Stone and porcelain workshops move large slabs between racks, saws and benches. A slab is stored standing but worked lying down. Two people can't turn a thin one without risk of breaking it. The shop needs a vacuum lifter that hangs from its hoist, grips a slab by one face, and turns it between flat and upright under one operator's control.

There is air at every bench but no mains lead at the hook. A small battery for warnings is acceptable. The lifter works in water and stone dust, and many hands use it, so a slab must not be released by a single slip.

| Need | Target or limit |
|---|---|
| Rated load | 300 kg |
| Slabs | up to 3600 x 1500 mm, down to 450 mm wide, 6 to 20 mm thick |
| Powered tilt | 0 to 90°, in 5 to 15 s |
| Grip, upright and wet (friction 0.3) | twice the rated load at the low-vacuum warning |
| Air supply fails | slab held for 5 min, with sound and light once vacuum is low |
| A supply line to the tilt bursts | at least 5 s from upright to flat |
| Release | two separate actions |
| Air | 6 bar, at most 250 l/min, 7.2 mm quick coupling |
| Hoist | 500 kg; hook 17 mm thick, throat 44 mm |
| Own mass | at most 150 kg |
| Width | at most 2500 mm, for the workshop gate |
| Height upright, lowest edge to top of lifting point | at most 1200 mm |
| Operator's handhold | takes 500 N; lies outside the largest slab when flat |
| Structure | no permanent set at twice the rated load |
| Volume | 100 a year |
| Production cost | at most €4,000 |

# The design

## What the slab asks for

A 300 kg slab weighs 2.94 kN. Flat, it pulls straight off the pads. Upright, only friction holds it, so upright sizes the grip. Upright also sizes the tilt drive, because the slab then hangs beside the tilt axis.

Length matters for thin slabs. The outer pads reach 2224 mm across, so a 3600 mm slab overhangs by about 0.69 m at each end. A 6 mm slab weighs about 141 N/m², which gives 33 N m per metre of width and 5.5 MPa. Porcelain, with at least 35 MPa by ISO 13006, carries that. A longer beam would soon meet the gate.

## Choices that set the layout

| Question | Taken | Alternative | Why it loses |
|---|---|---|---|
| Pads | twelve of 178 mm on six crossarms | eight of 200 mm on four | 8 x 0.0314 m² x 65 kPa x 0.3 = 4.9 kN, only 1.7 loads |
| Vacuum | venturi and tank | electric pump | needs mains at the hook |
| Tilt cylinder | bore 100 | bore 80, same crank | 2.87 kN x 111 mm = 318 N m; 370 is needed |
| Crank | 129 mm radius, stroke 175 | twice as long, with bore 80 | lifter grows to about 1370 mm tall |
| Tilt shaft | the beam itself | separate shaft and couplings | more parts and more play, at more cost |

Twelve pads at 65 kPa give 19.4 kN of pull and 5.8 kN of friction.

## Turning 300 kg with one cylinder

The slab lies on the pads 108 mm behind the beam's axis. A 20 mm slab has its centre at 118 mm, so it asks 2.94 kN x 118 mm = 347 N m upright. Arms and pads bring this to about 370, and friction and acceleration to an estimated 410.

At 6 bar, less 5% for seals, the piston pushes 4.48 kN. The crank pin lies 111 mm in front of the axis and 66 mm below it.

| Position | Lever | Available | Needed |
|---|---|---|---|
| Upright | 111 mm | 497 N m | 410 N m |
| Flat | 54 mm | 243 N m | 147 N m before friction, slab 50 mm off centre |

The lever peaks at 129 mm on the way. The short lever when flat is the price of a compact crank: the slab must be gripped within 50 mm of its middle.

The tilt uses 174.7 of the 175 mm stroke, so the cushioned cylinder ends are the stops. The rod eye's thread sets one end; each millimetre of stroke lost to welding error in the crank then costs about 1° at the flat end.

A closed-centre hand valve holds the angle. A non-return valve keeps the cylinder from emptying into a dead supply, and a 1.3 mm restrictor in each port slows the slab if a tube bursts.

## A beam that is also the shaft

The beam is a 45 x 45 x 6 tube, 2200 mm long, turning in two rings 420 mm apart. The slab's share on three arms bends it by 490 N x (65 + 439 + 813) mm = 646 N m at a ring. Own weight brings this to about 780. At the tapped holes beside the rings the net section modulus is 8.37 cm³, so the stress is 93 MPa in S355.

Square-holed acetal bushes make the tube round. Slab, frame and full cylinder push load each with about 4.0 kN; over 63.5 x 36 mm that is 1.8 MPa. The welded crank stops the rings from passing the middle, so they go on over the beam's ends and their webs are bolted to the hanger.

## Fitting the pads to the slab

Crossarms are welded into sleeves that slide along the beam, and a knob's point drops into holes 187 mm apart. The lip spreads to 185 mm on the slab, so neighbouring arms can use neighbouring holes. Pad stems fit holes 95, 145, 180 or 300 mm from the beam's axis. The closest setting covers 375 mm, which suits the narrowest slab. Each pad floats 10 mm on a spring and has its own tap.

An arm's weight cocks its sleeve when the frame is upright, so arms are set with the frame flat.

## Keeping the operator outside the slab

The handlebar's arms telescope 200 mm. Drawn out, the bar is 829 mm from the beam's axis; half the widest slab is 750 mm. A 500 N push at the bar's end puts about 750 N on the nearer arm, 502 mm from its socket: 90 MPa in the 35 x 35 x 4 tube. The 20 mm bar itself sees 500 N x 191 mm beside the arm, or 121 MPa.

## Pieces at 100 a year

The cost aim rules out tools for small numbers. Only the pads, 1,200 a year, earn a mould.

| Pieces | Material | Process and what it asks |
|---|---|---|
| Beam, arms, sleeves, sockets, hanger tubes | S355 | sawn stock tube, drilled; sleeves' windows and sockets' slots milled; drains where welds close it |
| Straps, handlebar | S355 | sawn flat and round bar |
| Eye, cylinder and hanger lugs, webs, crank plates | S355 | laser-cut flat outlines; pin holes reamed after welding |
| Bearing rings | S355 | turned |
| Bushes | acetal | turned, square hole milled |
| Tank | S235 | sawn tube, laser-cut ends, turned bosses |
| Pad discs | aluminium 6061-T6 | laser-cut, counterbored, tapped |
| Pad faces | EPDM | compression moulded onto the discs |
| Stems; pins | C45; stainless 420 | turned; pins also ground |
| Pad springs | stainless 304 | coiled |
| Manifold, hose blocks | aluminium 6061-T6 | sawn bar, cross-drilled |
| Alarm box and lid | PA12 | powder printed, no mould |
| Alarm board | FR4 | etched |

Cylinder, valves, venturi, filter, gauges, knobs and fittings are bought.

## Air, vacuum and warning

The venturi's 1.5 mm nozzle passes about 1.77 mm² x 7 bar absolute x 11.8 = 146 l/min. One tilt stroke takes 9.6 litres of free air, or 72 l/min over 8 s.

Two check valves and a filter stand between venturi and tank. The tank feeds a slide valve on the handlebar, then a manifold, the hose blocks and the pads. Releasing at the handle takes a pulled button and then a slid sleeve. The tank drains through a plug that needs a spanner, because one turn of a tap there would let air in to the pads. Hoses coil round the handle arms and open as these are drawn out.

A vacuum switch keeps a battery alarm quiet only while it is closed, so a break in the switch's cable also sounds it. It watches the tank; the manifold gauge shows the pads' side.

## Building and servicing it

The cylinder is pinned to the welded hanger. Bushes and rings go onto the beam, which is bolted up and pinned to the rod eye. The fitted tank, handle, arms, pads and hoses follow. To change a bush, that side's end bolt, arms and inner stop screw come off. The hanger's lugs stand outboard of the webs, so the crank pin and all four web bolts come out too, the beam is lowered, and the ring slides off its end. The filter bowl unscrews downward. The tank is drained only with no slab on the pads.

## Check against the brief

| Target | Verdict |
|---|---|
| 300 kg | tilt torque met by calculation; whole lifter to be proof-loaded |
| Slab sizes | size met, if gripped within 50 mm of the middle, and a slab over 1400 mm wide not below it, or its top edge can meet the hook; 6 mm slabs to be tested |
| 0 to 90° | missed with a full load, the rest to be tested: reached against the hanger on nominal sizes, with only 0.3 mm of stroke to spare; on its single eye the lifter leans an estimated 6.5° with a full load upright, and the operator must plumb it with an estimated 300 to 400 N at the drawn-out handlebar. A longer cylinder must turn the beam as far past the hanger's upright as the lifter leans, and a taller hanger must keep the hook off the slab. The straps must also become narrower or move forward: at 6.5° past upright the slab's face comes to about 38 mm from their mid-plane at the top, or 28 mm once they are 90 mm taller, and they reach 40 mm. The hook's underside, now 661 mm above the beam's axis, has to clear a centred 1500 mm slab's edge at 750, which takes over 90 of the 111 mm of height in hand; stroke and clearances have to be worked out |
| 5 to 15 s | about 8 s by throttle setting; to be tested |
| Twice the load, wet | not shown: 1.98 on the free lip, 2.1 once spread, and the switch closes at 65 kPa but warns only when it opens, at a lower vacuum; its setting must be raised, the leak allowance reworked and the grip tested wet |
| 5 min without air | to be tested: the 4.7 l tank allows a leak of 0.19 l/min from 85 to 65 kPa |
| Low-vacuum warning | switch, lamps and battery drawn; the buzzer, of which only the sound holes are drawn, and the board's circuit aren't in the model yet and must go onto the board; then to be tested |
| Burst line | estimated 6 to 10 s; to be tested |
| Two-action release | met as drawn: the slide valve needs two, and the tank's drain plug needs a spanner |
| Air | met by calculation, 218 l/min at an 8 s tilt; one faster than about 5.5 s would pass 250; coupling fits |
| Hoist | met: about 427 kg hanging; the eye's 65 mm hole takes the hook |
| Mass | estimated 127 kg; to be weighed |
| Width, height | met as drawn: 2224 and 1089 mm; the taller hanger brings the height to about 1180 mm, to be checked |
| Handhold | position met with the bar drawn out: 79 mm beyond a centred slab's edge, 29 mm with the slab 50 mm off centre; 500 N to be tested |
| Twice the load, structure | to be tested |
| Water and stone dust | zinc or paint covers the welded steel and a gasket seals the alarm box's lid, but the sound holes in its underside are open; box, bearings and slides to be tested in spray and slurry |
| Cost | not costed; stock tube, flat plates, bought valves and a single kind of mould serve it, but all parts and labour must be priced against €4,000 before release |

In the proof load I watch the sockets' roofs, where the straps land 7 mm off centre. Restrictors slow a burst-line fall but don't stop it; I accept that for simplicity.

The model that follows still has the 175 mm cylinder and the lower hanger. I won't release the lifter until the slab comes upright without a push.

design.py (build123d, millimetres) builds the pieces and their assembly, and ends with product, the parts list, where each made piece names the folder of its shop programs. Its other words: bodies: what moves as one, the first standing still; joins: how the copies of a body hold; joints: a tree, each at 0 in the pose drawn; after: joints that move first; holds_by: the pair that keeps a setting, or hand, or load; stops: copies that meet at the end of a range; loops: pins that close a linkage; springs: their two ends; cables: drawn only; order: each copy with the way it comes from, and how far; show: about six seconds of the product at work; stands: false if it is held, hung or bolted down; mounted: what a wall, door or bench holds; comes_out: pulls right out; carries: the load of its use; yearly: how many are made in a year; spec: the ratings, loads, sizes and flows of such a product; drives: what moves each axis; tools: tool points with their payload. Part 1 of 3:

FILE: design.py
"""Compressed-air vacuum slab lifter: 300 kg, twelve pads, tilted 0 to 90 degrees by one cylinder.

x runs along the beam, the operator stands at -y, and heights are given from the beam's axis.
"""

import math
from collections import namedtuple

from build123d import *


X, Y, Z = Vector(1, 0, 0), Vector(0, 1, 0), Vector(0, 0, 1)
UP = (Align.CENTER, Align.CENTER, Align.MIN)
SIDES = (-1, 1)
sin, cos, tan = (lambda a, f=f: f(math.radians(a)) for f in (math.sin, math.cos, math.tan))

# Threads: major diameter, pitch, tap drill. G is the pipe thread of ISO 228, and goes in with sealant.
# Screws in tapped metal, and the pads' stems, go in with thread locker.
Thread = namedtuple("Thread", "d pitch drill")
M4, M6, M8, M10, M12 = Thread(4, 0.7, 3.3), Thread(6, 1, 5), Thread(8, 1.25, 6.8), Thread(10, 1.5, 8.5), Thread(12, 1.75, 10.2)
M8F, M20F = Thread(8, 0.75, 7.25), Thread(20, 1.5, 18.5)
G18, G14, G38 = Thread(9.73, 0.907, 8.8), Thread(13.16, 1.337, 11.8), Thread(16.66, 1.337, 15.25)
G12, G34 = Thread(20.96, 1.814, 19), Thread(26.44, 1.814, 24.5)
STUD = {G18: 6, G14: 8, G38: 9, G12: 10, G34: 12}  # length of a fitting's male thread
HEX = {G18: 12, G14: 16, G38: 19, G12: 24, G34: 32}  # its spanner size
PASSAGE = {G18: 5, G14: 7, G38: 9, G12: 5}  # its bore
CLEAR_M3, CLEAR_M4, CLEAR_M8, CLEAR_M10 = 3.4, 4.5, 9, 11
PORT_TAP, PORT_DRILL = 10.5, 13  # depths of a G1/4 port

Tube = namedtuple("Tube", "w h wall r")

# Beam
BEAM, BEAM_L = Tube(45, 45, 6, 9), 2200
INDEX_FIRST, INDEX_PITCH, INDEX_COUNT, INDEX_D = 275, 187, 5, 10
STOP_X, STOP_HEAD = 1085, 13
ARM_STOP_X = 240  # a screw's head on the beam's back keeps each inner arm clear of the hanger at every tilt
SLIDE_PLAY = 0.5  # each side, between a tube and a machined opening
LEAD_IN = 1  # on the ends of tubes that are pushed through something, and in what they pass

# Crossarms
ARM, ARM_L = Tube(40, 40, 5, 8), 750
ARM_FRONT = 24
ARM_BACK = ARM_FRONT + ARM.h
ARM_X = [side * (INDEX_FIRST + k * INDEX_PITCH) for side, k in ((-1, 4), (-1, 2), (-1, 0), (1, 0), (1, 2), (1, 4))]
PAD_ROW, STEM_HOLE = 300, 15
ARM_STEPS = (95, 145, 180, PAD_ROW)
SLEEVE, SLEEVE_L = Tube(50, 100, 4.5, 9), 160
SLEEVE_Y = ARM_BACK + SLEEVE.wall - SLEEVE.h / 2
SLEEVE_FRONT = SLEEVE_Y - SLEEVE.h / 2
WINDOW, WINDOW_R = BEAM.w + 2 * SLIDE_PLAY, 8
WINDOW_Y = -SLIDE_PLAY - SLEEVE_Y  # the knob draws the window's back edge against the beam
PLUG_CAP, PLUG_DEPTH, PLUG_RIBS, PLUG_GRIP = 2, 10, (3, 6, 9), 0.05
WELD_NUT = {M10: (17, 8, 12.5), M12: (19, 10, 14.8)}  # DIN 929: across flats, height, pilot
KNOB = {M10: (34, 18, 0), M12: (45, 26, 4)}  # star, length of thread, length of dog point
KNOB_TURNS, KNOB_OUT = 3, {M10: 10, M12: 11}  # turns that free an arm, and that take a knob off

# Pads
PAD_D = 178  # the lip as it stands free; on the slab it spreads to 185, which is under the index holes' pitch
AXIS_Z = PAD_ROW + PAD_D / 2
DISC_D, DISC_T, PORT_R = 165, 20, 65
SEAT_D, SEAT_DEPTH = 23, 5  # the spring's seat in the disc's back
SEAL_WALL, SEAL_LAP = 2.5, 6
SEAL_SKIN, SEAL_TREAD, SEAL_LIP = 2, 5, 11  # heights over the disc's face
SEAL_BARE, PORT_BARE = 24, 18  # openings round the stem and the port
TREAD_R, TREAD_W, TREAD_PITCH, TREAD_RINGS = 76, 10, 15, 4  # the slab lies on these rings
CHANNEL_W, CHANNELS = 4, 8  # they cross the rings, and lead the vacuum out to the lip
STEM_D, STEM_SHOULDER, STEM_THREAD = 14.8, 17.5, 16
STEM_WASHER_T = 1.5  # a bonded washer seals the stem's thread against the vacuum
STEM_RELIEF, STEM_RELIEF_D, STEM_NOSE = 2.5, 7.8, 12
PAD_FLOAT = 10
SPRING_D, SPRING_WIRE, SPRING_COILS, SPRING_FREE, SPRING_FITTED = 22, 2, 3, 31, 24
PAD_Y = ARM_BACK + SPRING_FITTED - STEM_WASHER_T
DISC_Y = ARM_BACK + SPRING_FITTED - SEAT_DEPTH
SLAB_Y = DISC_Y + DISC_T + SEAL_TREAD
LINCH_D, LINCH_HOLE, LINCH_RING, PAD_WASHER_T = 4.5, 4.6, 40, 2.5
LINCH_WIRE = 2.5
LINCH_R = (LINCH_RING - LINCH_WIRE) / 2
LINCH_Y = ARM_FRONT - PAD_WASHER_T - LINCH_D / 2
STEM_L = PAD_Y - ARM_FRONT + STEM_NOSE
STEM_STEP = PAD_Y - ARM_BACK - PAD_FLOAT
# Where each pad's tap stands, in degrees from +x toward +z: upper and lower pad of each arm, from the left
PAD_CLOCK = (-20, -30, 130, -130, -130, -150, -50, -30, 50, -50, 175, -175)

# Distributor blocks on the middle sleeves
BLOCK, BLOCK_T, BLOCK_Z, BLOCK_SCREWS, BLOCK_PORT = 35, 30, 60, 12, 11
BLOCK_BORE, FEED_LEAN, BLOCK_EXTENSION = 8.5, 35, 32

# Tilt bearings and crank
RING_X, RING_D, RING_BORE, RING_W = 210, 75, 64, 36
BUSH_D, BUSH_FLANGE, BUSH_FLANGE_T, BUSH_HOLE, BUSH_END_PLAY = 63.5, 72, 6, 45.8, 0.6
BUSH_X = RING_X - RING_W / 2 - BUSH_END_PLAY
LOCATOR_X = BUSH_X - BUSH_FLANGE_T - 5.1
HUB, HUB_L = Tube(55, 55, 4, 9), 65  # welded to the beam all round at both ends
HUB_Y = (HUB.w - BEAM.w) / 2 - HUB.wall  # it lies on the beam's front, and its seam has the play behind
HUB_VENT = 10  # it vents the lap in the zinc bath
CRANK_Y, CRANK_Z = -111, -66
CRANK_T, CRANK_R, CRANK_GAP, CRANK_LAND = 6, 28, 32, 8
PIN_HOLE, PIN_D, PIN_END, CLIP_GROOVE, CLIP_T = 20, 19.95, 6, 19, 1.2  # grooves of DIN 471
CLIP_PLAY = 0.4  # to each welded plate

# Cylinder: short-build profile type, bore 100, stroke 175
BORE, STROKE, ROD_D, CAP, CAP_L, TIE_PITCH, BARREL_D = 100, 175, 25, 112, 33, 84, 106
REAR_EYE_W, REAR_EYE_DROP, REAR_FLANGE, NOSE_D, NOSE_L, ROD_OUT, ROD_THREAD = 50, 21, 11, 47, 21, 35, 40
CAP_SPIGOT, PISTON_L, REAR_SINK = 8, 32, 5
SEAL_SQUEEZE = 0.15
BARREL_L = STROKE + PISTON_L + 2 * CAP_SPIGOT
BARREL_TOP = -REAR_EYE_DROP - REAR_FLANGE - CAP_L
BARREL_END = BARREL_TOP - BARREL_L
PISTON_Z = BARREL_END + CAP_SPIGOT
ROD_SHOULDER = BARREL_END - CAP_L - ROD_OUT - STROKE
ROD_NUT, ROD_EYE_L, ROD_EYE_W = 10, 77, 25
RESTRICTOR_D, RESTRICTOR_L = 1.3, 2  # in both port fittings: with a tube cut, the slab sinks no faster than it is tilted
CYLINDER_Z = CRANK_Z - ROD_SHOULDER + ROD_NUT + ROD_EYE_L

# Hanger
BRIDGE, BRIDGE_TOP, BRIDGE_HALF = Tube(40, 40, 4, 8), 607, 66
BRIDGE_Z = BRIDGE_TOP - BRIDGE.h / 2
EYE_D, EYE_HOLE, EYE_T, EYE_FOOT, EYE_RISE = 108, 65, 12, 96, 39
STRAP_T, STRAP_W, STRAP_LEAN, STRAP_TOP = 8, 80, 15, 620
TIE, TIE_Y, TIE_Z = Tube(30, 30, 3, 5), 15, 146
CROSS_Y, CROSS_Z = -184, 104
SPACER_D, SPACER_WALL, SPACER_HOLE, SPACER_L = 16, 2.5, 16.25, TIE.w - TIE.wall  # they keep the tank's bolts from crushing the crossmember
VENT_D, VENT_INSET = 6, 25  # drains for the plating bath
LUG_T, LUG_R, LUG_GAP = 6, 19, 51
WEB_T, WEB_FOOT, WEB_HEAD = 6, 56, 96
WEB_BOLT_Y, WEB_BOLT_Z, WEB_EDGE, WELD_ROOM = 36, 42, 12, 5  # each ring's web is bolted to a lug under its socket

# Handle: its sockets rise toward the operator
SOCKET, SOCKET_Z, SOCKET_RISE, SOCKET_REAR, SOCKET_FRONT = Tube(45, 45, 4, 8), 88, 5, -56, 330
HANDLE_ARM, HANDLE_REAR, HANDLE_FRONT = Tube(35, 35, 4, 6), -30, 650
HANDLE_TRAVEL, HANDLE_STOP, HANDLE_SLOT, HANDLE_KNOB = 200, 65, 13, 300
HANDLE_PLAY = (SOCKET.w - HANDLE_ARM.w) / 2 - SOCKET.wall  # each side; the knobs lift the arms to the sockets' roofs, clear of the seam in their floors
SCREW_HEAD = {4: 7, 6: 10, 8: 13, 10: 16}  # ISO 4762
SLOT_L = HANDLE_TRAVEL + SCREW_HEAD[M6.d]
BAR_D, BAR_L, BAR_HOLE, BAR_AT = 20, 836, 20.3, 632  # the bar is solid
GRIP_D, GRIP_L, GRIP_END, GRIP_BORE = 29, 110, 4, 19.3
GRIP_FLUTES, FLUTE_W, FLUTE_L, FLUTE_FLOOR = 6, 7, 70, 12.5
POST_T, POST_W, POST_H, POST_HOLE = 5, 30, 52, 17
JOYSTICK_AT, JOYSTICK, JOYSTICK_SCREWS, JOYSTICK_PIVOT, JOYSTICK_SWING = 575, (30, 64, 30), (9, 25), 44, 15
JOYSTICK_PORTS, JOYSTICK_EXHAUSTS = (-16, 0, 16), (-12, 12)
VALVE_L, VALVE_D, VALVE_HEX, VALVE_SLIDE, SLIDER_D, SLIDER_L = 80, 22, 6, 10, 35, 32
LOCK_AT = VALVE_HEX + SLIDER_L + VALVE_SLIDE
LOCK_L, LOCK_D, LOCK_REACH, LOCK_PULL, LOCK_DIP = VALVE_L - VALVE_HEX - LOCK_AT, 28, 30, 6, 45
PAWL_W, PAWL_R, PAWL_T, PAWL_PLAY = 8, 12, 4, 0.1  # it stands in the sleeve's way until the button is pulled

# Tank
TANK, TANK_L, TANK_Y, TANK_Z = Tube(120, 120, 6, 12), 400, -265, 205
TANK_TOP, TANK_FRONT = TANK_Z + TANK.h / 2, TANK_Y - TANK.w / 2
END_T, END_SIZE, EAR_W, EAR_TOP, EAR_HOLE = 5, 126, 40, 101, 21
TANK_LUG_X, TANK_LUG_W, TANK_LUG_T, TANK_LUG_UP, TANK_LUG_DOWN = 143, 40, 6, 90, 18
BOSS_D = {G14: 22, G38: 26, G34: 36}
BOSS_H, BOSS_SPIGOT, BOSS_STEP, BOSS_PLAY = 10, 4, 4, 0.2
PORT_X, PORT_Z, SWITCH_Y = 175, 220, -240
CLEAN_Z, DRAIN_Y, DRAIN_Z = 190, -235, 159

# Vacuum train on the tank's front
ELBOW_H, ELBOW_REACH, NIPPLE_HEX, CHECK_L, FILTER_L = 18, 27, 6, 42, 64
STANDPIPE_D, STANDPIPE_L, TRAIN_FLOAT = 12, 18, 2  # the train slides so far either way in its elbow, and turns, until the nut is tight
TRAIN_Y = TANK_FRONT - BOSS_H - ELBOW_H
VENTURI, VENTURI_T, VENTURI_SCREWS, EXHAUST_L = 35, 24, 13, 52
VENTURI_PAD_T = TANK_FRONT - TRAIN_Y - VENTURI_T / 2
NIPPLE_X = [PORT_X - ELBOW_REACH - TRAIN_FLOAT - k * NIPPLE_HEX - gone for k, gone in enumerate((0, CHECK_L, CHECK_L + FILTER_L, 2 * CHECK_L + FILTER_L), 1)]
VENTURI_X = NIPPLE_X[-1] - VENTURI / 2

# Manifold
MANIFOLD, MANIFOLD_L, MANIFOLD_BORE, MANIFOLD_Y = 30, 114, 8.5, -290
MANIFOLD_BEVELS, MANIFOLD_SINK_D, MANIFOLD_SINK = (2, 6), 8, 5  # its lower and upper edges; counterbores
MANIFOLD_TAPS, MANIFOLD_SCREWS, MANIFOLD_SCREW_Y = 35, 17.5, -9
MANIFOLD_PAD = (60, 36, 6)
MANIFOLD_X, MANIFOLD_Z = (TANK_L - MANIFOLD_L) / 2 - SLIDE_PLAY, TANK_TOP + MANIFOLD_PAD[2] + MANIFOLD / 2
GAUGE_D, GAUGE_T, GAUGE_RISE = 52, 24, 34

# Alarm
ALARM_X, ALARM_Y, ALARM_Z = -113, -271, 307
BOX, BOX_R, BOX_WALL, BOX_DEPTH, LID_DEPTH, BOX_POSTS = 76, 8, 2.5, 29, 14, 31.5
GASKET_T, GASKET_GAP, LID_SINK, INSERT_D, INSERT_L = 1.5, 1, 4, 4, 6
LID_Z = BOX_DEPTH + GASKET_GAP
BOX_SCREWS = [(-12, 14), (12, 14)]
BRACKET_W, BRACKET_H, BRACKET_T = 60, 70, 6
BOARD_W, BOARD_H, BOARD_T, BOARD_HOLES, BOARD_STANDOFF = 66, 52, 1.6, (28, 20), 10.5
BOARD_TOP = LID_Z + LID_DEPTH - BOX_WALL - BOARD_STANDOFF
LAMPS, BUTTON, BUZZER = [(-20, 11), (0, 11), (20, 11), (-20, -14)], (0, -1), (17, -13)
SOUND_D, SOUND_PITCH, SOUND_Z = 3, 5, 7  # the buzzer's holes look down, out of the wet
BATTERY_PLUG, SENSOR_PLUG, POWER_PLUG = (-11, 19), (1, 22), (14, 20)  # JST XH two-way, PH two-way and PH three-way, so that the leads can't be swapped
XH_PITCH, PH_PITCH = 2.5, 2
GLAND_Z, POWER_Y, POWER_Z, BATTERY_Y = 14, 12, 14, -12.5
BATTERY, BATTERY_STUD, BATTERY_POLES, POLE_D = (46, 26.5, 17.5), 2.5, 12.7, (8.4, 5.8)  # the largest of IEC 6LR61
SNAP = (6, 26, 13)
CRADLE_PLAY, CRADLE_WALL, CRADLE_H = 0.2, 1.4, 14
FOAM, FOAM_AT = (28, 19, 6), (-3, -15)  # a pad on the floor and one under the board squeeze the battery, also one that is 2 thinner
BATTERY_Z = (BOX_WALL + BOARD_TOP - BOARD_T - BATTERY[2]) / 2

# Regulator
REGULATOR_X, REGULATOR_Z, REGULATOR, REGULATOR_SCREWS, REGULATOR_INLET = -103, 555, 30, (9, 10), -8
REGULATOR_Y = -(STRAP_W + REGULATOR) / 2
REGULATOR_GAUGE_D, REGULATOR_GAUGE_T, REGULATOR_GAUGE = 38, 18, (-30, -16, -3)
REGULATOR_PLATE_T, REGULATOR_PLATE = 4, (-18, 3, 25)  # left edge, bottom and top from the regulator

# Hoses (outside diameter) and their fittings
PAD_HOSE, MAIN_HOSE, AIR_TUBE, PILOT_TUBE, SENSOR_CABLE, LEAD_D = 12, 16, 8, 6, 4, 1.2
TAIL, SHORT_TAIL, SMALL_ELBOW_H, TEE_H, TAP_L, TAP_TAIL, OUTLET_DIP = 38, 24, 12, 14, 30, 17, 50
TAP_BALL = 12
PUSH_L, PUSH_CHECK_L, PUSH_ELBOW_H, PUSH_ELBOW_L, Y_SPREAD, Y_L = 18, 26, 22, 42, 7, 30

# Hoist hook
HOOK_WIRE, HOOK_THROAT, HOOK_NECK, HOOK_BLOCK_D, HOOK_BLOCK_H = 17, 44, 64, 42, 62
HOOK_Z = BRIDGE_TOP + EYE_RISE + EYE_HOLE / 2 + math.sqrt((HOOK_THROAT / 2) ** 2 - (EYE_T / 2) ** 2)
CHAIN_WIRE, CHAIN_PITCH, CHAIN_W, CHAIN_LINKS = 6, 18, 20, 9


def strap_x(z):
    """The straps' inner faces at a height."""
    return BRIDGE_HALF + (BRIDGE_TOP - z) * tan(STRAP_LEAN)


def socket_underside(y):
    return SOCKET_Z - SOCKET.h / 2 / cos(SOCKET_RISE) - y * tan(SOCKET_RISE)


STRAP_FOOT = SOCKET_Z + SOCKET.h / 2 / cos(SOCKET_RISE)
STRAP_L = (STRAP_TOP - STRAP_FOOT) / cos(STRAP_LEAN)
CROSS_L = 2 * RING_X - SOCKET.w


# ---------------------------------------------------------------- drilled holes

Drilled = namedtuple("Drilled", "at along d depth thread thread_depth", defaults=(None, 0))


def tapped(at, along, thread, thread_depth, depth=None):
    return Drilled(at, along, thread.drill, depth or thread_depth + 3 * thread.pitch, thread, thread_depth)


def tapped_wall(at, along, thread, wall):
    return tapped(at, along, thread, wall + 2.5 * thread.pitch)


BEAM_HOLES = [
    *(Drilled((-BEAM.w / 2, 0, side * (INDEX_FIRST + k * INDEX_PITCH)), X, INDEX_D, BEAM.wall + 3) for side in SIDES for k in range(INDEX_COUNT)),
    *(Drilled((-BEAM.w / 2, 0, side * STOP_X), X, CLEAR_M8, BEAM.w + 2) for side in SIDES),
    *(tapped_wall((0, face * BEAM.h / 2, side * LOCATOR_X), -face * Y, M6, BEAM.wall) for side in SIDES for face in SIDES),
    *(tapped_wall((BEAM.w / 2, 0, side * ARM_STOP_X), -X, M6, BEAM.wall) for side in SIDES),
]
HUB_HOLES = [Drilled((HUB.w / 2, 0, 0), -X, HUB_VENT, HUB.wall + 3)]
ARM_HOLES = [Drilled((0, -ARM.h / 2, side * step), Y, STEM_HOLE, ARM.h + 2) for side in SIDES for step in ARM_STEPS]
SLEEVE_HOLES = [
    Drilled((0, -SLEEVE.h / 2, 0), Y, WELD_NUT[M12][2] + 0.2, SLEEVE.wall + 3),
    *(tapped_wall((a * BLOCK_SCREWS, -SLEEVE.h / 2, side * BLOCK_Z + b * BLOCK_SCREWS), Y, M4, SLEEVE.wall) for side in SIDES for a in SIDES for b in SIDES),
]
DISC_HOLES = [tapped_wall((0, 0, SEAT_DEPTH), Z, M10, DISC_T - SEAT_DEPTH), tapped_wall((PORT_R, 0, 0), Z, G14, DISC_T)]
STEM_HOLES = [Drilled((-STEM_D / 2, 0, LINCH_Y - PAD_Y), X, LINCH_HOLE, STEM_D + 2)]
BRANCH_BLOCK_HOLES = [
    *(Drilled((side * BLOCK_SCREWS, side * BLOCK_SCREWS, BLOCK_T), -Z, CLEAR_M4, BLOCK_T + 2) for side in SIDES),
    Drilled((-BLOCK / 2, 0, BLOCK_PORT), X, BLOCK_BORE, BLOCK + 2),
    *(tapped((side * BLOCK / 2, 0, BLOCK_PORT), -side * X, G14, PORT_TAP, PORT_DRILL) for side in SIDES),
    tapped((0, -BLOCK / 2, BLOCK_PORT), Y, G14, PORT_TAP, PORT_DRILL),
]
FEED_BLOCK_HOLES = [*BRANCH_BLOCK_HOLES, tapped((0, 0, BLOCK_T), -Z, G14, PORT_TAP, BLOCK_T - BLOCK_PORT)]
RING_HOLES = [tapped_wall((-RING_D / 2, 0, 0), X, M6, (RING_D - RING_BORE) / 2)]
BRIDGE_HOLES = [Drilled((BRIDGE.w / 2, 0, side * (strap_x(BRIDGE_Z) - VENT_INSET)), -X, VENT_D, BRIDGE.wall + 3) for side in SIDES]
TIE_HOLES = [Drilled((TIE.w / 2, 0, side * (strap_x(TIE_Z) - VENT_INSET)), -X, VENT_D, TIE.wall + 3) for side in SIDES]
CROSS_HOLES = [Drilled((face * TIE.w / 2, 0, side * TANK_LUG_X), -face * X, d, TIE.wall + 3) for face, d in zip(SIDES, (CLEAR_M10, SPACER_HOLE)) for side in SIDES]
SOCKET_HOLES = [Drilled((0, -SOCKET.h / 2, HANDLE_KNOB), Y, WELD_NUT[M10][2] + 0.2, SOCKET.wall + 3)]
HANDLE_ARM_HOLES = [
    Drilled((-HANDLE_ARM.w / 2, 0, BAR_AT), X, BAR_HOLE, HANDLE_ARM.w + 2),
    tapped_wall((0, -HANDLE_ARM.h / 2, HANDLE_STOP), Y, M6, HANDLE_ARM.wall),
]
JOYSTICK_ARM_HOLES = [
    *HANDLE_ARM_HOLES,
    *(tapped_wall((side * JOYSTICK_SCREWS[0], HANDLE_ARM.h / 2, JOYSTICK_AT - side * JOYSTICK_SCREWS[1]), -Y, M4, HANDLE_ARM.wall) for side in SIDES),
]


def boss_seat(thread):
    return BOSS_D[thread] - BOSS_STEP + BOSS_PLAY


def boss_holes(thread):
    return [tapped_wall((0, 0, BOSS_H), -Z, thread, BOSS_H + BOSS_SPIGOT)]


TANK_HOLES = [
    *(Drilled((-TANK.w / 2, PORT_Z - TANK_Z, side * PORT_X), X, boss_seat(G38), TANK.wall + 3) for side in SIDES),
    Drilled((SWITCH_Y - TANK_Y, TANK.h / 2, -PORT_X), -Y, boss_seat(G14), TANK.wall + 3),
]
VENTURI_PAD_HOLES = [tapped((side * VENTURI_SCREWS, -side * VENTURI_SCREWS, VENTURI_PAD_T), -Z, M4, 9) for side in SIDES]
MANIFOLD_PAD_HOLES = [tapped_wall((side * MANIFOLD_SCREWS, MANIFOLD_SCREW_Y, MANIFOLD_PAD[2]), -Z, M4, MANIFOLD_PAD[2]) for side in SIDES]
MANIFOLD_HOLES = [
    *(Drilled((0, 0, side * MANIFOLD_L / 2), -side * Z, MANIFOLD_BORE, MANIFOLD_L / 2 + 1) for side in SIDES),
    *(Drilled((MANIFOLD_SCREW_Y, MANIFOLD / 2 - MANIFOLD_SINK, side * MANIFOLD_SCREWS), -Y, CLEAR_M4, MANIFOLD - MANIFOLD_SINK + 2) for side in SIDES),
    *(tapped((0, 0, side * MANIFOLD_L / 2), -side * Z, G14, PORT_TAP, PORT_DRILL) for side in SIDES),
    *(tapped((0, MANIFOLD / 2, side * MANIFOLD_TAPS), -Y, G14, PORT_TAP, MANIFOLD / 2) for side in SIDES),
]
BRACKET_HOLES = [tapped_wall((x, y + ALARM_Z - TANK_TOP, BRACKET_T), -Z, M4, BRACKET_T) for x, y in BOX_SCREWS]
REGULATOR_PLATE_HOLES = [tapped_wall((side * REGULATOR_SCREWS[0], REGULATOR_SCREWS[1], REGULATOR_PLATE_T), -Z, M4, REGULATOR_PLATE_T) for side in SIDES]


# ---------------------------------------------------------------- features


def peg(d, start, end, mode=Mode.ADD):
    """A round boss from point to point; a number is a point on the z axis."""
    a, b = (Vector(0, 0, p) if isinstance(p, (int, float)) else Vector(p) for p in (start, end))
    with Locations(Plane(a, z_dir=b - a)):
        Cylinder(d / 2, (b - a).length, align=UP, mode=mode)


def bore(d, start, end):
    peg(d, start, end, Mode.SUBTRACT)


def drill(holes):
    """Holes that end in the drill's point of 118 degrees, with their threads at the major diameter."""
    for hole in holes:
        r, mouth = hole.d / 2, (hole.thread.d if hole.thread else hole.d) / 2
        steps = [(mouth, hole.thread_depth), (r, hole.thread_depth)] if hole.thread else []
        section = half_section((0, 0), (mouth, 0), *steps, (r, hole.depth), (0, hole.depth + r / tan(59)))
        revolve(Plane(hole.at, z_dir=hole.along) * section, Axis(hole.at, hole.along), mode=Mode.SUBTRACT)


def outline(*corners, plane=Plane.XY):
    with BuildSketch(plane) as sketch:
        with BuildLine():
            Polyline(*corners, close=True)
        make_face()
    return sketch.sketch


def half_section(*corners):
    """(radius, z) corners, to be turned about z."""
    return outline(*corners, plane=Plane.XZ)


def hexagon(flats, z0, z1, mode=Mode.ADD, plane=Plane.XY):
    """A hexagon with its flats toward x."""
    with BuildSketch(plane.offset(z0)) as sketch:
        RegularPolygon(flats / 2, 6, major_radius=False, rotation=30)
    extrude(sketch.sketch, z1 - z0, mode=mode)


def tube(size, start, end):
    """A length of rectangular tube along z."""
    with BuildSketch(Plane.XY.offset(start)) as sketch:
        RectangleRounded(size.w, size.h, size.r)
        RectangleRounded(size.w - 2 * size.wall, size.h - 2 * size.wall, size.r - size.wall, mode=Mode.SUBTRACT)
    extrude(sketch.sketch, end - start)


def lead_in(*ends):
    """Bevels the outer edge of a tube's end faces."""
    chamfer([edge for end in ends for edge in end.outer_wire().edges()], LEAD_IN)


def lug(corners, centre, radius):
    """An outline that runs anticlockwise through the corners, and from the last to the first round an eye."""
    centre = Vector(centre)

    def touch(corner, side):
        away = Vector(corner) - centre
        return centre + away.normalized().rotate(Axis.Z, side * math.degrees(math.acos(radius / away.length))) * radius

    with BuildSketch() as sketch:
        with BuildLine():
            path = Polyline(touch(corners[0], -1), *corners, touch(corners[-1], 1))
            TangentArc(path @ 1, path @ 0, tangent=path % 1)
        make_face()
    return sketch.sketch


# ---------------------------------------------------------------- hanger


def make_eye():
    with BuildPart() as eye:
        with BuildSketch():
            Rectangle(EYE_FOOT, EYE_RISE, align=(Align.CENTER, Align.MIN))
            with Locations((0, EYE_RISE)):
                Circle(EYE_D / 2)
                Circle(EYE_HOLE / 2, mode=Mode.SUBTRACT)
            Rectangle(EYE_D, EYE_D, align=(Align.CENTER, Align.MAX), mode=Mode.SUBTRACT)
        extrude(amount=EYE_T)
    return eye.part


def between_straps(size, z, holes):
    with BuildPart() as piece:
        tube(size, -strap_x(z) - size.h, strap_x(z) + size.h)
        drill(holes)
        for side in SIDES:
            split(bisect_by=Plane((0, 0, side * strap_x(z)), z_dir=(0, sin(STRAP_LEAN), side * cos(STRAP_LEAN))), keep=Keep.BOTTOM)
    return piece.part


def make_bridge():
    return between_straps(BRIDGE, BRIDGE_Z, BRIDGE_HOLES)


def make_tie():
    return between_straps(TIE, TIE_Z, TIE_HOLES)


def make_right_strap():
    with BuildPart() as strap:
        with BuildSketch(Plane.XY.offset(STRAP_L)):
            Rectangle(STRAP_T, STRAP_W)
        extrude(amount=-STRAP_L - STRAP_W)
        split(bisect_by=Plane((0, 0, 0), z_dir=(sin(STRAP_LEAN), tan(SOCKET_RISE), cos(STRAP_LEAN))))  # sits flat on the socket
    return strap.part


def make_left_strap():
    with BuildPart() as strap:
        add(make_right_strap())
        mirror(about=Plane.YZ, mode=Mode.REPLACE)
    return strap.part


def make_cylinder_lug():
    top, under, front = BRIDGE_TOP - BRIDGE.r - CYLINDER_Z, BRIDGE_TOP - BRIDGE.h - CYLINDER_Z, -CRANK_Y - BRIDGE.w / 2
    heel = -CRANK_Y + BRIDGE.w / 2 - BRIDGE.r
    with BuildPart() as piece:
        with BuildSketch():
            add(lug([(heel, under - CRANK_LAND), (heel, top), (front - 2 * CRANK_LAND, top)], (0, 0), LUG_R))
            with Locations((-CRANK_Y, BRIDGE_Z - CYLINDER_Z)):
                RectangleRounded(BRIDGE.w, BRIDGE.h, BRIDGE.r, mode=Mode.SUBTRACT)
        extrude(amount=LUG_T)
        Hole(PIN_HOLE / 2)
    return piece.part


def make_crossmember():
    with BuildPart() as crossmember:
        tube(TIE, -CROSS_L / 2, CROSS_L / 2)
        drill(CROSS_HOLES)
    return crossmember.part


def make_spacer():
    with BuildPart() as spacer:
        Cylinder(SPACER_D / 2, SPACER_L, align=UP)
        Hole(SPACER_D / 2 - SPACER_WALL)
    return spacer.part


def make_socket():
    with BuildPart() as socket:
        tube(SOCKET, SOCKET_REAR, SOCKET_FRONT)
        with BuildSketch(Plane.XZ):  # the stop screw's slot
            with Locations((0, HANDLE_STOP + HANDLE_TRAVEL / 2)):
                SlotOverall(SLOT_L, HANDLE_SLOT, rotation=90)
        extrude(amount=SOCKET.w, mode=Mode.SUBTRACT)
        drill(SOCKET_HOLES)
    return socket.part


def make_web():
    half = WEB_HEAD / 2
    flank = lambda side: [(side * WEB_FOOT / 2, RING_D / 4), (side * half, WEB_BOLT_Z - WEB_EDGE), (side * half, socket_underside(side * half) - WELD_ROOM)]
    with BuildPart() as web:
        with BuildSketch():
            add(outline(*flank(1), *reversed(flank(-1))))
            Circle(RING_D / 2, mode=Mode.SUBTRACT)
            with Locations(*((side * WEB_BOLT_Y, WEB_BOLT_Z) for side in SIDES)):
                Circle(CLEAR_M8 / 2, mode=Mode.SUBTRACT)
        extrude(amount=WEB_T)
    return web.part


def make_hanger_lug():
    half, low = WEB_HEAD / 2, WEB_BOLT_Z - WEB_EDGE
    with BuildPart() as piece:
        with BuildSketch():
            add(outline((-half, low), (half, low), (half, socket_underside(half)), (-half, socket_underside(-half))))
            Circle(RING_D / 2 + WELD_ROOM, mode=Mode.SUBTRACT)
            with Locations(*((side * WEB_BOLT_Y, WEB_BOLT_Z) for side in SIDES)):
                Circle(CLEAR_M8 / 2, mode=Mode.SUBTRACT)
        extrude(amount=WEB_T)
    return piece.part


def make_bearing_ring():
    with BuildPart() as ring:
        Cylinder(RING_D / 2, RING_W)
        Hole(RING_BORE / 2)
        chamfer(ring.edges().filter_by(GeomType.CIRCLE), 1)
        drill(RING_HOLES)
    return ring.part


def make_regulator_plate():
    left, low, high = REGULATOR_PLATE
    edge = lambda z: -strap_x(REGULATOR_Z + z) - STRAP_T / cos(STRAP_LEAN) - REGULATOR_X
    with BuildPart() as plate:
        with BuildSketch() as sketch:
            add(outline((left, low), (edge(low), low), (edge(high), high), (left, high)))
            fillet(sketch.vertices().group_by(Axis.X)[0], 3)
        extrude(amount=REGULATOR_PLATE_T)
        drill(REGULATOR_PLATE_HOLES)
    return plate.part


# ---------------------------------------------------------------- beam and crank


def make_beam():
    with BuildPart() as beam:
        tube(BEAM, -BEAM_L / 2, BEAM_L / 2)
        lead_in(*beam.faces().filter_by(Axis.Z))
        drill(BEAM_HOLES)
    return beam.part


def make_bush():
    with BuildPart() as bush:
        revolve(half_section((0, -BUSH_FLANGE_T), (BUSH_FLANGE / 2, -BUSH_FLANGE_T), (BUSH_FLANGE / 2, 0), (BUSH_D / 2, 0), (BUSH_D / 2, RING_W), (0, RING_W)), Axis.Z)
        chamfer(bush.edges().group_by(Axis.Z)[-1], 1)
        with BuildSketch():
            RectangleRounded(BUSH_HOLE, BUSH_HOLE, BEAM.r)
        extrude(amount=RING_W, both=True, mode=Mode.SUBTRACT)
        chamfer(bush.faces().sort_by(Axis.Z)[0].inner_wires()[0].edges(), LEAD_IN)
    return bush.part


def make_crank_hub():
    with BuildPart() as hub:
        tube(HUB, -HUB_L / 2, HUB_L / 2)
        drill(HUB_HOLES)
    return hub.part


def make_crank_plate():
    pin, flat, out = (CRANK_Y - HUB_Y, CRANK_Z), HUB.w / 2 - HUB.r, HUB.w / 2 + CRANK_LAND
    with BuildPart() as plate:
        with BuildSketch():
            add(lug([(flat, -out), (flat, flat), (-out, flat)], pin, CRANK_R))
            RectangleRounded(HUB.w, HUB.h, HUB.r, mode=Mode.SUBTRACT)
        extrude(amount=CRANK_T)
        with Locations(pin):
            Hole(PIN_HOLE / 2)
    return plate.part


CRANK_GRIP, LUG_GRIP = CRANK_GAP + 2 * CRANK_T, LUG_GAP + 2 * LUG_T
GROOVE_W = CLIP_T + 0.1


def groove_z(grip):
    return grip / 2 + CLIP_PLAY + GROOVE_W / 2


def pin(grip):
    with BuildPart() as piece:
        Cylinder(PIN_D / 2, grip + 2 * PIN_END)
        chamfer(piece.edges().filter_by(GeomType.CIRCLE), 1)
        with BuildSketch(Plane.XZ):
            with Locations(*((CLIP_GROOVE / 2, side * groove_z(grip)) for side in SIDES)):
                Rectangle(2, GROOVE_W, align=(Align.MIN, Align.CENTER))
        revolve(axis=Axis.Z, mode=Mode.SUBTRACT)
    return piece.part


def make_crank_pin():
    return pin(CRANK_GRIP)


def make_cylinder_pin():
    return pin(LUG_GRIP)


# ---------------------------------------------------------------- crossarms and pads


def make_crossarm():
    with BuildPart() as arm:
        tube(ARM, -ARM_L / 2, ARM_L / 2)
        drill(ARM_HOLES)
    return arm.part


def make_sleeve():
    with BuildPart() as sleeve:
        tube(SLEEVE, -SLEEVE_L / 2, SLEEVE_L / 2)
        with BuildSketch(Plane.YZ):
            with Locations((WINDOW_Y, 0)):
                RectangleRounded(WINDOW, WINDOW, WINDOW_R)
        extrude(amount=SLEEVE.w, both=True, mode=Mode.SUBTRACT)
        drill(SLEEVE_HOLES)
    return sleeve.part


def make_pad_disc():
    with BuildPart() as disc:
        Cylinder(DISC_D / 2, DISC_T, align=UP)
        bore(SEAT_D, 0, SEAT_DEPTH)
        drill(DISC_HOLES)
    return disc.part


def seal_section():
    """From the back lap round the rim, out along the lip, and in over the disc's face."""
    rim, out, skin, tip = DISC_D / 2, DISC_D / 2 + SEAL_WALL, DISC_T + SEAL_SKIN, DISC_T + SEAL_LIP
    return [
        (rim - SEAL_LAP, 0), (rim - SEAL_LAP, -SEAL_WALL), (out - 1, -SEAL_WALL), (out, 1 - SEAL_WALL), (out, DISC_T),
        (PAD_D / 2, tip - 1), (PAD_D / 2 - 1, tip), (rim - 1, skin), (SEAL_BARE / 2, skin), (SEAL_BARE / 2, DISC_T), (rim, DISC_T), (rim, 0),
    ]


def make_pad_seal():
    with BuildPart() as seal:
        revolve(half_section(*seal_section()), Axis.Z)
        with BuildSketch(Plane.XY.offset(DISC_T + SEAL_SKIN)):
            for k in range(TREAD_RINGS):
                Circle(TREAD_R - k * TREAD_PITCH)
                Circle(TREAD_R - k * TREAD_PITCH - TREAD_W, mode=Mode.SUBTRACT)
            with PolarLocations(DISC_D / 4, CHANNELS):
                Rectangle(DISC_D / 2, CHANNEL_W, mode=Mode.SUBTRACT)
        extrude(amount=SEAL_TREAD - SEAL_SKIN)
        bore(PORT_BARE, (PORT_R, 0, DISC_T), (PORT_R, 0, DISC_T + SEAL_TREAD))
    return seal.part


def make_pad_stem():
    with BuildPart() as stem:
        peg(STEM_D, -STEM_L, -STEM_STEP)
        peg(STEM_SHOULDER, -STEM_STEP, 0)  # ends the float on the arm's back
        peg(STEM_RELIEF_D, 0, STEM_RELIEF)
        peg(M10.d, STEM_RELIEF, STEM_THREAD)
        ends = stem.edges().group_by(Axis.Z)
        chamfer(ends[0] + ends[-1], 1)
        drill(STEM_HOLES)
    return stem.part


def make_pad_spring():
    with BuildPart() as spring:
        Cylinder(SPRING_D / 2, SPRING_FITTED, align=UP)
        Hole(SPRING_D / 2 - SPRING_WIRE)
    return spring.part


def block(holes):
    with BuildPart() as piece:
        Box(BLOCK, BLOCK, BLOCK_T, align=UP)
        drill(holes)
    return piece.part


def make_feed_block():
    return block(FEED_BLOCK_HOLES)


def make_branch_block():
    return block(BRANCH_BLOCK_HOLES)


# ---------------------------------------------------------------- handle


def handle_arm(holes):
    with BuildPart() as arm:
        tube(HANDLE_ARM, HANDLE_REAR, HANDLE_FRONT)
        lead_in(arm.faces().sort_by(Axis.Z)[0])
        drill(holes)
    return arm.part


def make_handle_arm():
    return handle_arm(HANDLE_ARM_HOLES)


def make_joystick_arm():
    return handle_arm(JOYSTICK_ARM_HOLES)


def make_handlebar():
    with BuildPart() as bar:
        Cylinder(BAR_D / 2, BAR_L)
    return bar.part


def make_valve_post():
    with BuildPart() as post:
        with BuildSketch():
            add(lug([(-BAR_D / 2 - 2, 0), (BAR_D / 2 + 2, 0)], (0, POST_H), POST_W / 2))
            Circle(BAR_D / 2, mode=Mode.SUBTRACT)
            with Locations((0, POST_H)):
                Circle(POST_HOLE / 2, mode=Mode.SUBTRACT)
        extrude(amount=POST_T)
    return post.part


# ---------------------------------------------------------------- tank


def make_tank_tube():
    with BuildPart() as tank:
        tube(TANK, -TANK_L / 2, TANK_L / 2)
        drill(TANK_HOLES)
    return tank.part


def make_left_tank_end():
    with BuildPart() as end:
        with BuildSketch():
            RectangleRounded(END_SIZE, END_SIZE, 4)
            with Locations((0, CLEAN_Z - TANK_Z)):
                Circle(boss_seat(G34) / 2, mode=Mode.SUBTRACT)
        extrude(amount=END_T)
    return end.part


def make_right_tank_end():
    with BuildPart() as end:
        with BuildSketch() as sketch:
            Rectangle(END_SIZE, END_SIZE)
            with Locations((MANIFOLD_Y - TANK_Y, 0)):
                Rectangle(EAR_W, EAR_TOP, align=(Align.CENTER, Align.MIN))
            fillet(sketch.vertices(), 4)
            with Locations((MANIFOLD_Y - TANK_Y, MANIFOLD_Z - TANK_Z)):
                Circle(EAR_HOLE / 2, mode=Mode.SUBTRACT)
            with Locations((DRAIN_Y - TANK_Y, DRAIN_Z - TANK_Z)):
                Circle(boss_seat(G14) / 2, mode=Mode.SUBTRACT)
        extrude(amount=END_T)
    return end.part


def make_tank_lug():
    with BuildPart() as piece:
        with BuildSketch() as sketch:
            with Locations((0, -TANK_LUG_DOWN)):
                Rectangle(TANK_LUG_W, TANK_LUG_DOWN + TANK_LUG_UP, align=(Align.CENTER, Align.MIN))
            fillet(sketch.vertices().group_by(Axis.Y)[0], 12)
            Circle(CLEAR_M10 / 2, mode=Mode.SUBTRACT)
        extrude(amount=TANK_LUG_T)
    return piece.part


def boss(thread):
    with BuildPart() as piece:
        peg(BOSS_D[thread], 0, BOSS_H)
        peg(BOSS_D[thread] - BOSS_STEP, -BOSS_SPIGOT, 0)
        ends = piece.edges().group_by(Axis.Z)
        chamfer(ends[0] + ends[-1], 0.5)
        drill(boss_holes(thread))
    return piece.part


def make_small_boss():
    return boss(G14)


def make_port_boss():
    return boss(G38)


def make_cleaning_boss():
    return boss(G34)


def make_venturi_pad():
    with BuildPart() as pad:
        Box(VENTURI, VENTURI, VENTURI_PAD_T, align=UP)
        drill(VENTURI_PAD_HOLES)
    return pad.part


def make_manifold_pad():
    with BuildPart() as pad:
        with BuildSketch():
            RectangleRounded(*MANIFOLD_PAD[:2], 3)
        extrude(amount=MANIFOLD_PAD[2])
        drill(MANIFOLD_PAD_HOLES)
    return pad.part


def manifold_section():
    half, (low, high) = MANIFOLD / 2, MANIFOLD_BEVELS
    right = [(half - low, -half), (half, low - half), (half, half - high), (half - high, half)]
    return [*right, *((-x, y) for x, y in reversed(right))]


def make_manifold():
    with BuildPart() as manifold:
        extrude(outline(*manifold_section()), MANIFOLD_L / 2, both=True)
        for side in SIDES:
            bore(MANIFOLD_SINK_D, *((MANIFOLD_SCREW_Y, MANIFOLD / 2 - depth, side * MANIFOLD_SCREWS) for depth in (0, MANIFOLD_SINK)))
        drill(MANIFOLD_HOLES)
    return manifold.part


# ---------------------------------------------------------------- alarm


def make_alarm_bracket():
    with BuildPart() as bracket:
        with BuildSketch() as sketch:
            Rectangle(BRACKET_W, BRACKET_H, align=(Align.CENTER, Align.MIN))
            fillet(sketch.vertices().group_by(Axis.Y)[-1], 6)
        extrude(amount=BRACKET_T)
        drill(BRACKET_HOLES)
    return bracket.part


def box_room():
    """The room between the walls and the four corner posts."""
    with BuildSketch() as room:
        Rectangle(BOX - 2 * BOX_WALL, BOX - 2 * BOX_WALL)
        with GridLocations(2 * BOX_POSTS + 4, 2 * BOX_POSTS + 4, 2, 2):
            RectangleRounded(13, 13, 4.5, mode=Mode.SUBTRACT)
    return room.sketch


def make_alarm_box():
    length, width = BATTERY[0] + SNAP[0] + 2 * CRADLE_PLAY, BATTERY[1] + 2 * CRADLE_PLAY
    with BuildPart() as box:
        with BuildSketch():
            RectangleRounded(BOX, BOX, BOX_R)
        extrude(amount=BOX_DEPTH)
        extrude(Pos(0, 0, BOX_WALL) * box_room(), BOX_DEPTH, dir=Z, mode=Mode.SUBTRACT)
        with BuildSketch(Plane.XY.offset(BOX_WALL)):  # a cradle for the battery with its snap on, notched for the leads
            with Locations((0, BATTERY_Y)):
                Rectangle(length + 2 * CRADLE_WALL, width + 2 * CRADLE_WALL)
                Rectangle(length, width, mode=Mode.SUBTRACT)
            with Locations((-length / 2, BATTERY_Y)):
                Rectangle(SNAP[0], width, align=Align.MIN, mode=Mode.SUBTRACT)
        extrude(amount=CRADLE_H)
        bore(8.4, (BOX / 2 - 5, POWER_Y, POWER_Z), (BOX / 2, POWER_Y, POWER_Z))
        bore(12.4, (0, BOX / 2 - 4, GLAND_Z), (0, BOX / 2, GLAND_Z))
        with Locations(*BOX_SCREWS):
            Hole(CLEAR_M4 / 2)
        with Locations((0, 0, BOX_DEPTH)), GridLocations(2 * BOX_POSTS, 2 * BOX_POSTS, 2, 2):
            Hole(INSERT_D / 2, INSERT_L + 2)
    return box.part


def make_alarm_lid():
    inside = LID_DEPTH - BOX_WALL
    with BuildPart() as lid:
        with BuildSketch():
            RectangleRounded(BOX, BOX, BOX_R)
        extrude(amount=LID_DEPTH)
        fillet(lid.edges().group_by(Axis.Z)[-1], 2)
        extrude(box_room(), inside, dir=Z, mode=Mode.SUBTRACT)
        with Locations((0, 0, -3)), PolarLocations(BOX / 2 - BOX_WALL - 1, 4):  # tongues that centre it in the box
            Box(1.4, 40, 3, align=UP)
        with Locations((0, 0, -GASKET_GAP)), GridLocations(2 * BOX_POSTS, 2 * BOX_POSTS, 2, 2):  # stops that set the gasket's squeeze
            Cylinder(3.2, GASKET_GAP, align=UP)
        with PolarLocations(BOX / 2 - BOX_WALL - 0.7, 4):
            Box(2, 40, 3, align=UP)
        with Locations((0, 0, inside - BOARD_STANDOFF)), GridLocations(2 * BOARD_HOLES[0], 2 * BOARD_HOLES[1], 2, 2):
            Cylinder(3.5, BOARD_STANDOFF, align=UP)
            Hole(1.15, 9)
        with Locations((0, 0, LID_DEPTH)):
            with GridLocations(2 * BOX_POSTS, 2 * BOX_POSTS, 2, 2):
                CounterBoreHole(CLEAR_M3 / 2, 3, LID_SINK)
            with Locations(*LAMPS):
                Hole(2.7, BOX_WALL)
            with Locations(BUTTON):
                Hole(5.3, BOX_WALL)
        for k in (-1, 0, 1):
            bore(SOUND_D, *((BUZZER[0] + k * SOUND_PITCH, depth - BOX / 2, SOUND_Z) for depth in (0, BOX_WALL)))
    return lid.part


def make_alarm_board():
    with BuildPart() as board:
        with BuildSketch():
            Rectangle(BOARD_W, BOARD_H)
            with GridLocations(2 * BOARD_HOLES[0], 2 * BOARD_HOLES[1], 2, 2):
                Circle(1.6, mode=Mode.SUBTRACT)
        extrude(amount=BOARD_T)
    return board.part


# ---------------------------------------------------------------- bought: cylinder, with its origin on the upper pin

PISTON_SEALS, GUIDE_BAND, GUIDE_BAND_W = (3, PISTON_L - 9), 12, 8  # from the piston's lower face
ROD_SEAL_Z, ROD_BUSH_Z = BARREL_END - CAP_L - NOSE_L, BARREL_END - CAP_L - NOSE_L + 12
ROD_BUSH_L = 17
AIR_PORTS = (BARREL_TOP + CAP_L / 2, BARREL_END - CAP_L / 2)


def make_cylinder_eye():
    with BuildPart() as eye:
        with BuildSketch(Plane.XY.offset(-REAR_EYE_DROP)):
            RectangleRounded(CAP, CAP, 10)
        extrude(amount=-REAR_FLANGE)
        with BuildSketch(Plane.YZ):
            add(lug([(-28, -REAR_EYE_DROP), (28, -REAR_EYE_DROP)], (0, 0), 20))
            Circle(PIN_HOLE / 2, mode=Mode.SUBTRACT)
        extrude(amount=REAR_EYE_W / 2, both=True)
        with Locations((0, 0, -REAR_EYE_DROP)), GridLocations(TIE_PITCH, TIE_PITCH, 2, 2):
            CounterBoreHole(CLEAR_M10 / 2, 8.5, REAR_SINK)
    return eye.part


def cylinder_cap(face, way):
    """A die-cast cap that stands on the barrel's end at face, and reaches from it up (1) or down (-1)."""
    port = face + way * CAP_L / 2
    peg(BARREL_D - 6, face, face + way * CAP_L)
    peg(BORE - 0.2, face - way * CAP_SPIGOT, face)
    with Locations((0, 0, port)):
        with GridLocations(TIE_PITCH, TIE_PITCH, 2, 2):
            Cylinder((CAP - TIE_PITCH) / 2, CAP_L)
        with PolarLocations(0, 2, 45, 180):
            Box(TIE_PITCH * math.sqrt(2), 14, CAP_L)
    with BuildSketch(Plane.XY.offset(face)) as flange:
        RectangleRounded(CAP, CAP, 10)
    extrude(flange.sketch, way * 5)
    peg(30, (-CAP / 2, 0, port), (0, 0, port))
    bore(G12.d, (-CAP / 2, 0, port), (-CAP / 2 + 12, 0, port))
    bore(10, (-CAP / 2, 0, port), (0, 0, port))
    bore(34, face - way * CAP_SPIGOT, port + way * 6)  # cushion chamber
    revolve(half_section(*((r, face - way * z) for r, z in ((BORE / 2 - 1.5, 3), (BORE / 2, 3), (BORE / 2, 5.7), (BORE / 2 - 1.5, 5.7)))), Axis.Z, mode=Mode.SUBTRACT)


def make_rear_cap():
    with BuildPart() as cap:
        cylinder_cap(BARREL_TOP, 1)
        with Locations((0, 0, BARREL_TOP + CAP_L)), GridLocations(TIE_PITCH, TIE_PITCH, 2, 2):
            Hole(M10.d / 2, 18)
    return cap.part


def make_front_cap():
    with BuildPart() as cap:
        cylinder_cap(BARREL_END, -1)
        peg(NOSE_D, ROD_SEAL_Z, BARREL_END - CAP_L)
        bore(ROD_D + 1, ROD_SEAL_Z, BARREL_END)
        bore(ROD_D + 10, ROD_SEAL_Z, ROD_SEAL_Z + 10)
        bore(ROD_D + 5, ROD_BUSH_Z, ROD_BUSH_Z + ROD_BUSH_L)
    return cap.part


def make_cylinder_barrel():
    with BuildPart() as barrel:
        with BuildSketch(Plane.XY.offset(BARREL_END)):
            Circle(BARREL_D / 2)
            with PolarLocations(0, 2, 45, 180):
                SlotCenterToCenter(TIE_PITCH * math.sqrt(2), 18)
            Circle(BORE / 2, mode=Mode.SUBTRACT)
        extrude(amount=BARREL_L)
    return barrel.part

def make_piston_rod():
    with BuildPart() as rod:
        peg(BORE - 1, PISTON_Z, PISTON_Z + PISTON_L)
        with BuildSketch(Plane.XZ):
            with Locations(*((BORE / 2 - 6, PISTON_Z + z) for z in PISTON_SEALS)):
                Rectangle(6, 6, align=Align.MIN)
            with Locations((BORE / 2 - 2, PISTON_Z + GUIDE_BAND)):
                Rectangle(2, GUIDE_BAND_W, align=Align.MIN)
        revolve(axis=Axis.Z, mode=Mode.SUBTRACT)
        peg(ROD_D, ROD_SHOULDER, PISTON_Z)
        peg(32, PISTON_Z - 18, PISTON_Z + PISTON_L + 18)  # cushion spears
        peg(M20F.d, ROD_SHOULDER - ROD_THREAD, ROD_SHOULDER)
    return rod.part


def ring(inside, outside, thickness):
    with BuildPart() as piece:
        Cylinder(outside / 2, thickness, align=UP)
        Hole(inside / 2)
    return piece.part


def make_rod_eye():
    with BuildPart() as eye:
        peg(48, (-9, 0, 0), (9, 0, 0))
        peg(30, (-ROD_EYE_W / 2, 0, 0), (ROD_EYE_W / 2, 0, 0))
        peg(27, 20, ROD_EYE_L - 10)
        hexagon(30, ROD_EYE_L - 10, ROD_EYE_L)
        bore(M20F.d, ROD_EYE_L - 34, ROD_EYE_L)
        bore(PIN_HOLE, (-ROD_EYE_W, 0, 0), (ROD_EYE_W, 0, 0))
    return eye.part


# ---------------------------------------------------------------- bought: fittings, seated on z = 0 with their thread below


def stud(thread, length=None):
    peg(thread.d, -(length or STUD[thread]), 0)


def hose_tail(hose, start, way, reach, housing):
    """A barb with its worm clip, which ends reach from start; clip and barb as one."""
    at = lambda s: Vector(start) + way * s
    peg(hose - 1, at(0), at(reach - 10))
    peg(hose + 2, at(reach - 10), at(reach))
    peg(hose - 4, at(reach), at(reach + 4))
    screw, across = at(reach - 5) + housing * (hose / 2 + 2.5), way.cross(housing)
    peg(6, screw - across * 7, screw + across * 7)
    if reach == TAIL:
        hexagon(hose + 2, 13, 23, plane=Plane(start, z_dir=way))


def hose_elbow(thread, hose, height):
    with BuildPart() as elbow:
        stud(thread)
        hexagon(HEX[thread], 0, 4)
        peg(hose + 1, 4, height + hose / 2 + 0.5)
        hose_tail(hose, (0, 0, height), X, TAIL, Z)
        bore(hose - 6, -STUD[thread], height + hose / 2 - 2.5)
        bore(hose - 6.5, (0, 0, height), (TAIL + 4, 0, height))
    return elbow.part


def make_hose_tee():
    with BuildPart() as tee:
        stud(G14)
        hexagon(HEX[G14], 0, 4)
        peg(PAD_HOSE + 1, 4, TEE_H + 8)
        hose_tail(PAD_HOSE, (0, 0, TEE_H), Z, TAIL, X)
        hose_tail(PAD_HOSE, (0, 0, TEE_H), X, TAIL, Z)
        bore(PAD_HOSE - 6, -STUD[G14], TEE_H + TAIL + 4)
        bore(PAD_HOSE - 6.5, (0, 0, TEE_H), (TAIL + 4, 0, TEE_H))
    return tee.part


VALVE_STUD = 12


def make_valve_tail():
    with BuildPart() as tail:
        stud(G38, VALVE_STUD)
        hexagon(22, 0, 7)
        hose_tail(MAIN_HOSE, (0, 0, 0), Z, SHORT_TAIL, -Y)
        bore(PASSAGE[G38], -VALVE_STUD, SHORT_TAIL + 4)
    return tail.part


def tap(hose=None, coupling=False):
    """The body of a mini ball valve; its lever stands at +x."""
    with BuildPart() as body:
        stud(G14)
        hexagon(18, 0, TAP_L)
        if hose:
            hose_tail(hose, (0, 0, TAP_L), Z, TAP_TAIL, Y)
        if coupling:  # plug of a 7.2 mm quick coupling
            revolve(half_section(*((r, TAP_L + z) for r, z in ((0, 0), (6, 0), (6, 6), (4.5, 7), (4.5, 10), (6, 11), (6, 14), (5, 15), (5, 20), (0, 20)))), Axis.Z)
        bore(6, -STUD[G14], TAP_L + TAP_TAIL + 4)
        with Locations((0, 0, TAP_L / 2)):
            Sphere(TAP_BALL / 2 + 0.04, mode=Mode.SUBTRACT)
        bore(6.1, (0, 0, TAP_L / 2), (9, 0, TAP_L / 2))
    return body.part


def make_tap_lever():
    """The valve's PTFE seats grip its brass ball and keep the setting; ball, stem and lever as one."""
    with BuildPart() as lever:
        Sphere(TAP_BALL / 2)
        peg(6, (0, 0, 0), (9.2, 0, 0))
        peg(12, (9.2, 0, 0), (15, 0, 0))
        with Locations((12.6, 0, 0)):
            Box(4.8, 8, 16, align=UP)
        bore(6, -6, 6)
        bore(6, (12, 0, 0), (15, 0, 0))
    return lever.part


def make_tap_cap():
    with BuildPart() as cap:
        peg(10, (15, 0, 0), (16.5, 0, 0))
        peg(6.08, (12.5, 0, 0), (15, 0, 0))
    return cap.part


def pipe_elbow(thread, reach):
    with BuildPart() as elbow:
        stud(thread)
        peg(thread.d + 2, 0, ELBOW_H + thread.d / 2 + 1)
        peg(thread.d + 1, (0, 0, ELBOW_H), (reach, 0, ELBOW_H))
        peg(thread.d + 4, (reach - 11, 0, ELBOW_H), (reach, 0, ELBOW_H))
        bore(thread.d, (reach - STUD[thread] - 1, 0, ELBOW_H), (reach, 0, ELBOW_H))
        bore(PASSAGE[thread], -STUD[thread], ELBOW_H + 5)
        bore(PASSAGE[thread] - 0.5, (0, 0, ELBOW_H), (reach, 0, ELBOW_H))
    return elbow.part


def make_tank_inlet():
    """Its body swivels on the stud, and its nut closes on the standpipe; all three as one."""
    with BuildPart() as elbow:
        stud(G38)
        hexagon(HEX[G38], 0, 5)
        peg(17, 5, ELBOW_H + 9)
        peg(16, (0, 0, ELBOW_H), (ELBOW_REACH, 0, ELBOW_H))
        hexagon(HEX[G38], ELBOW_REACH - 11, ELBOW_REACH, plane=Plane((0, 0, ELBOW_H), x_dir=Z, z_dir=X))
        bore(STANDPIPE_D, (ELBOW_REACH - STANDPIPE_L, 0, ELBOW_H), (ELBOW_REACH, 0, ELBOW_H))
        bore(PASSAGE[G38], -STUD[G38], ELBOW_H + 5)
        bore(PASSAGE[G38] - 0.5, (0, 0, ELBOW_H), (ELBOW_REACH, 0, ELBOW_H))
    return elbow.part


def make_standpipe():
    with BuildPart() as pipe:
        stud(G38)
        hexagon(HEX[G38], 0, NIPPLE_HEX)
        peg(STANDPIPE_D, NIPPLE_HEX, NIPPLE_HEX + STANDPIPE_L)
        chamfer(pipe.edges().group_by(Axis.Z)[-1], 0.5)
        Hole(PASSAGE[G38] / 2)
    return pipe.part


def make_nipple():
    with BuildPart() as nipple:
        peg(G38.d, -STUD[G38], NIPPLE_HEX + STUD[G38])
        hexagon(HEX[G38], 0, NIPPLE_HEX)
        Hole(PASSAGE[G38] / 2)
    return nipple.part


def extension(length):
    with BuildPart() as piece:
        stud(G14)
        peg(15, 0, length)
        hexagon(HEX[G14], length - 14, length)
        Hole(PASSAGE[G14] / 2)
        bore(G14.d, length - 10, length)
    return piece.part


def push_in(thread, tube_d):
    with BuildPart() as fitting:
        stud(thread)
        hexagon(HEX[thread], 0, 7)
        peg(tube_d + 5, 7, PUSH_L)
        Hole(tube_d / 2 - 1)
        bore(tube_d, 6, PUSH_L)
    return fitting.part


def make_cylinder_fitting():
    with BuildPart() as fitting:
        add(push_in(G12, PILOT_TUBE))
        peg(PILOT_TUBE, -STUD[G12], RESTRICTOR_L - STUD[G12])
        Hole(RESTRICTOR_D / 2)
    return fitting.part


def make_supply_check():
    """It lets air into the joystick valve and none back; its poppet is inside."""
    with BuildPart() as fitting:
        stud(G18)
        hexagon(14, 0, PUSH_CHECK_L - 11)
        peg(AIR_TUBE + 5, PUSH_CHECK_L - 11, PUSH_CHECK_L)
        Hole(PASSAGE[G18] / 2)
        bore(AIR_TUBE, PUSH_CHECK_L - 12, PUSH_CHECK_L)
    return fitting.part


def make_push_in_elbow():
    with BuildPart() as elbow:
        stud(G14)
        hexagon(HEX[G14], 0, 7)
        peg(12, 7, PUSH_ELBOW_H + 6)
        peg(11, (0, 0, PUSH_ELBOW_H), (PUSH_ELBOW_L, 0, PUSH_ELBOW_H))
        peg(14, (PUSH_ELBOW_L - 22, 0, PUSH_ELBOW_H), (PUSH_ELBOW_L - 2, 0, PUSH_ELBOW_H))
        bore(6.5, -STUD[G14], PUSH_ELBOW_H + 3.5)
        bore(6, (0, 0, PUSH_ELBOW_H), (PUSH_ELBOW_L, 0, PUSH_ELBOW_H))
        bore(AIR_TUBE, (PUSH_ELBOW_L - 14, 0, PUSH_ELBOW_H), (PUSH_ELBOW_L, 0, PUSH_ELBOW_H))
    return elbow.part
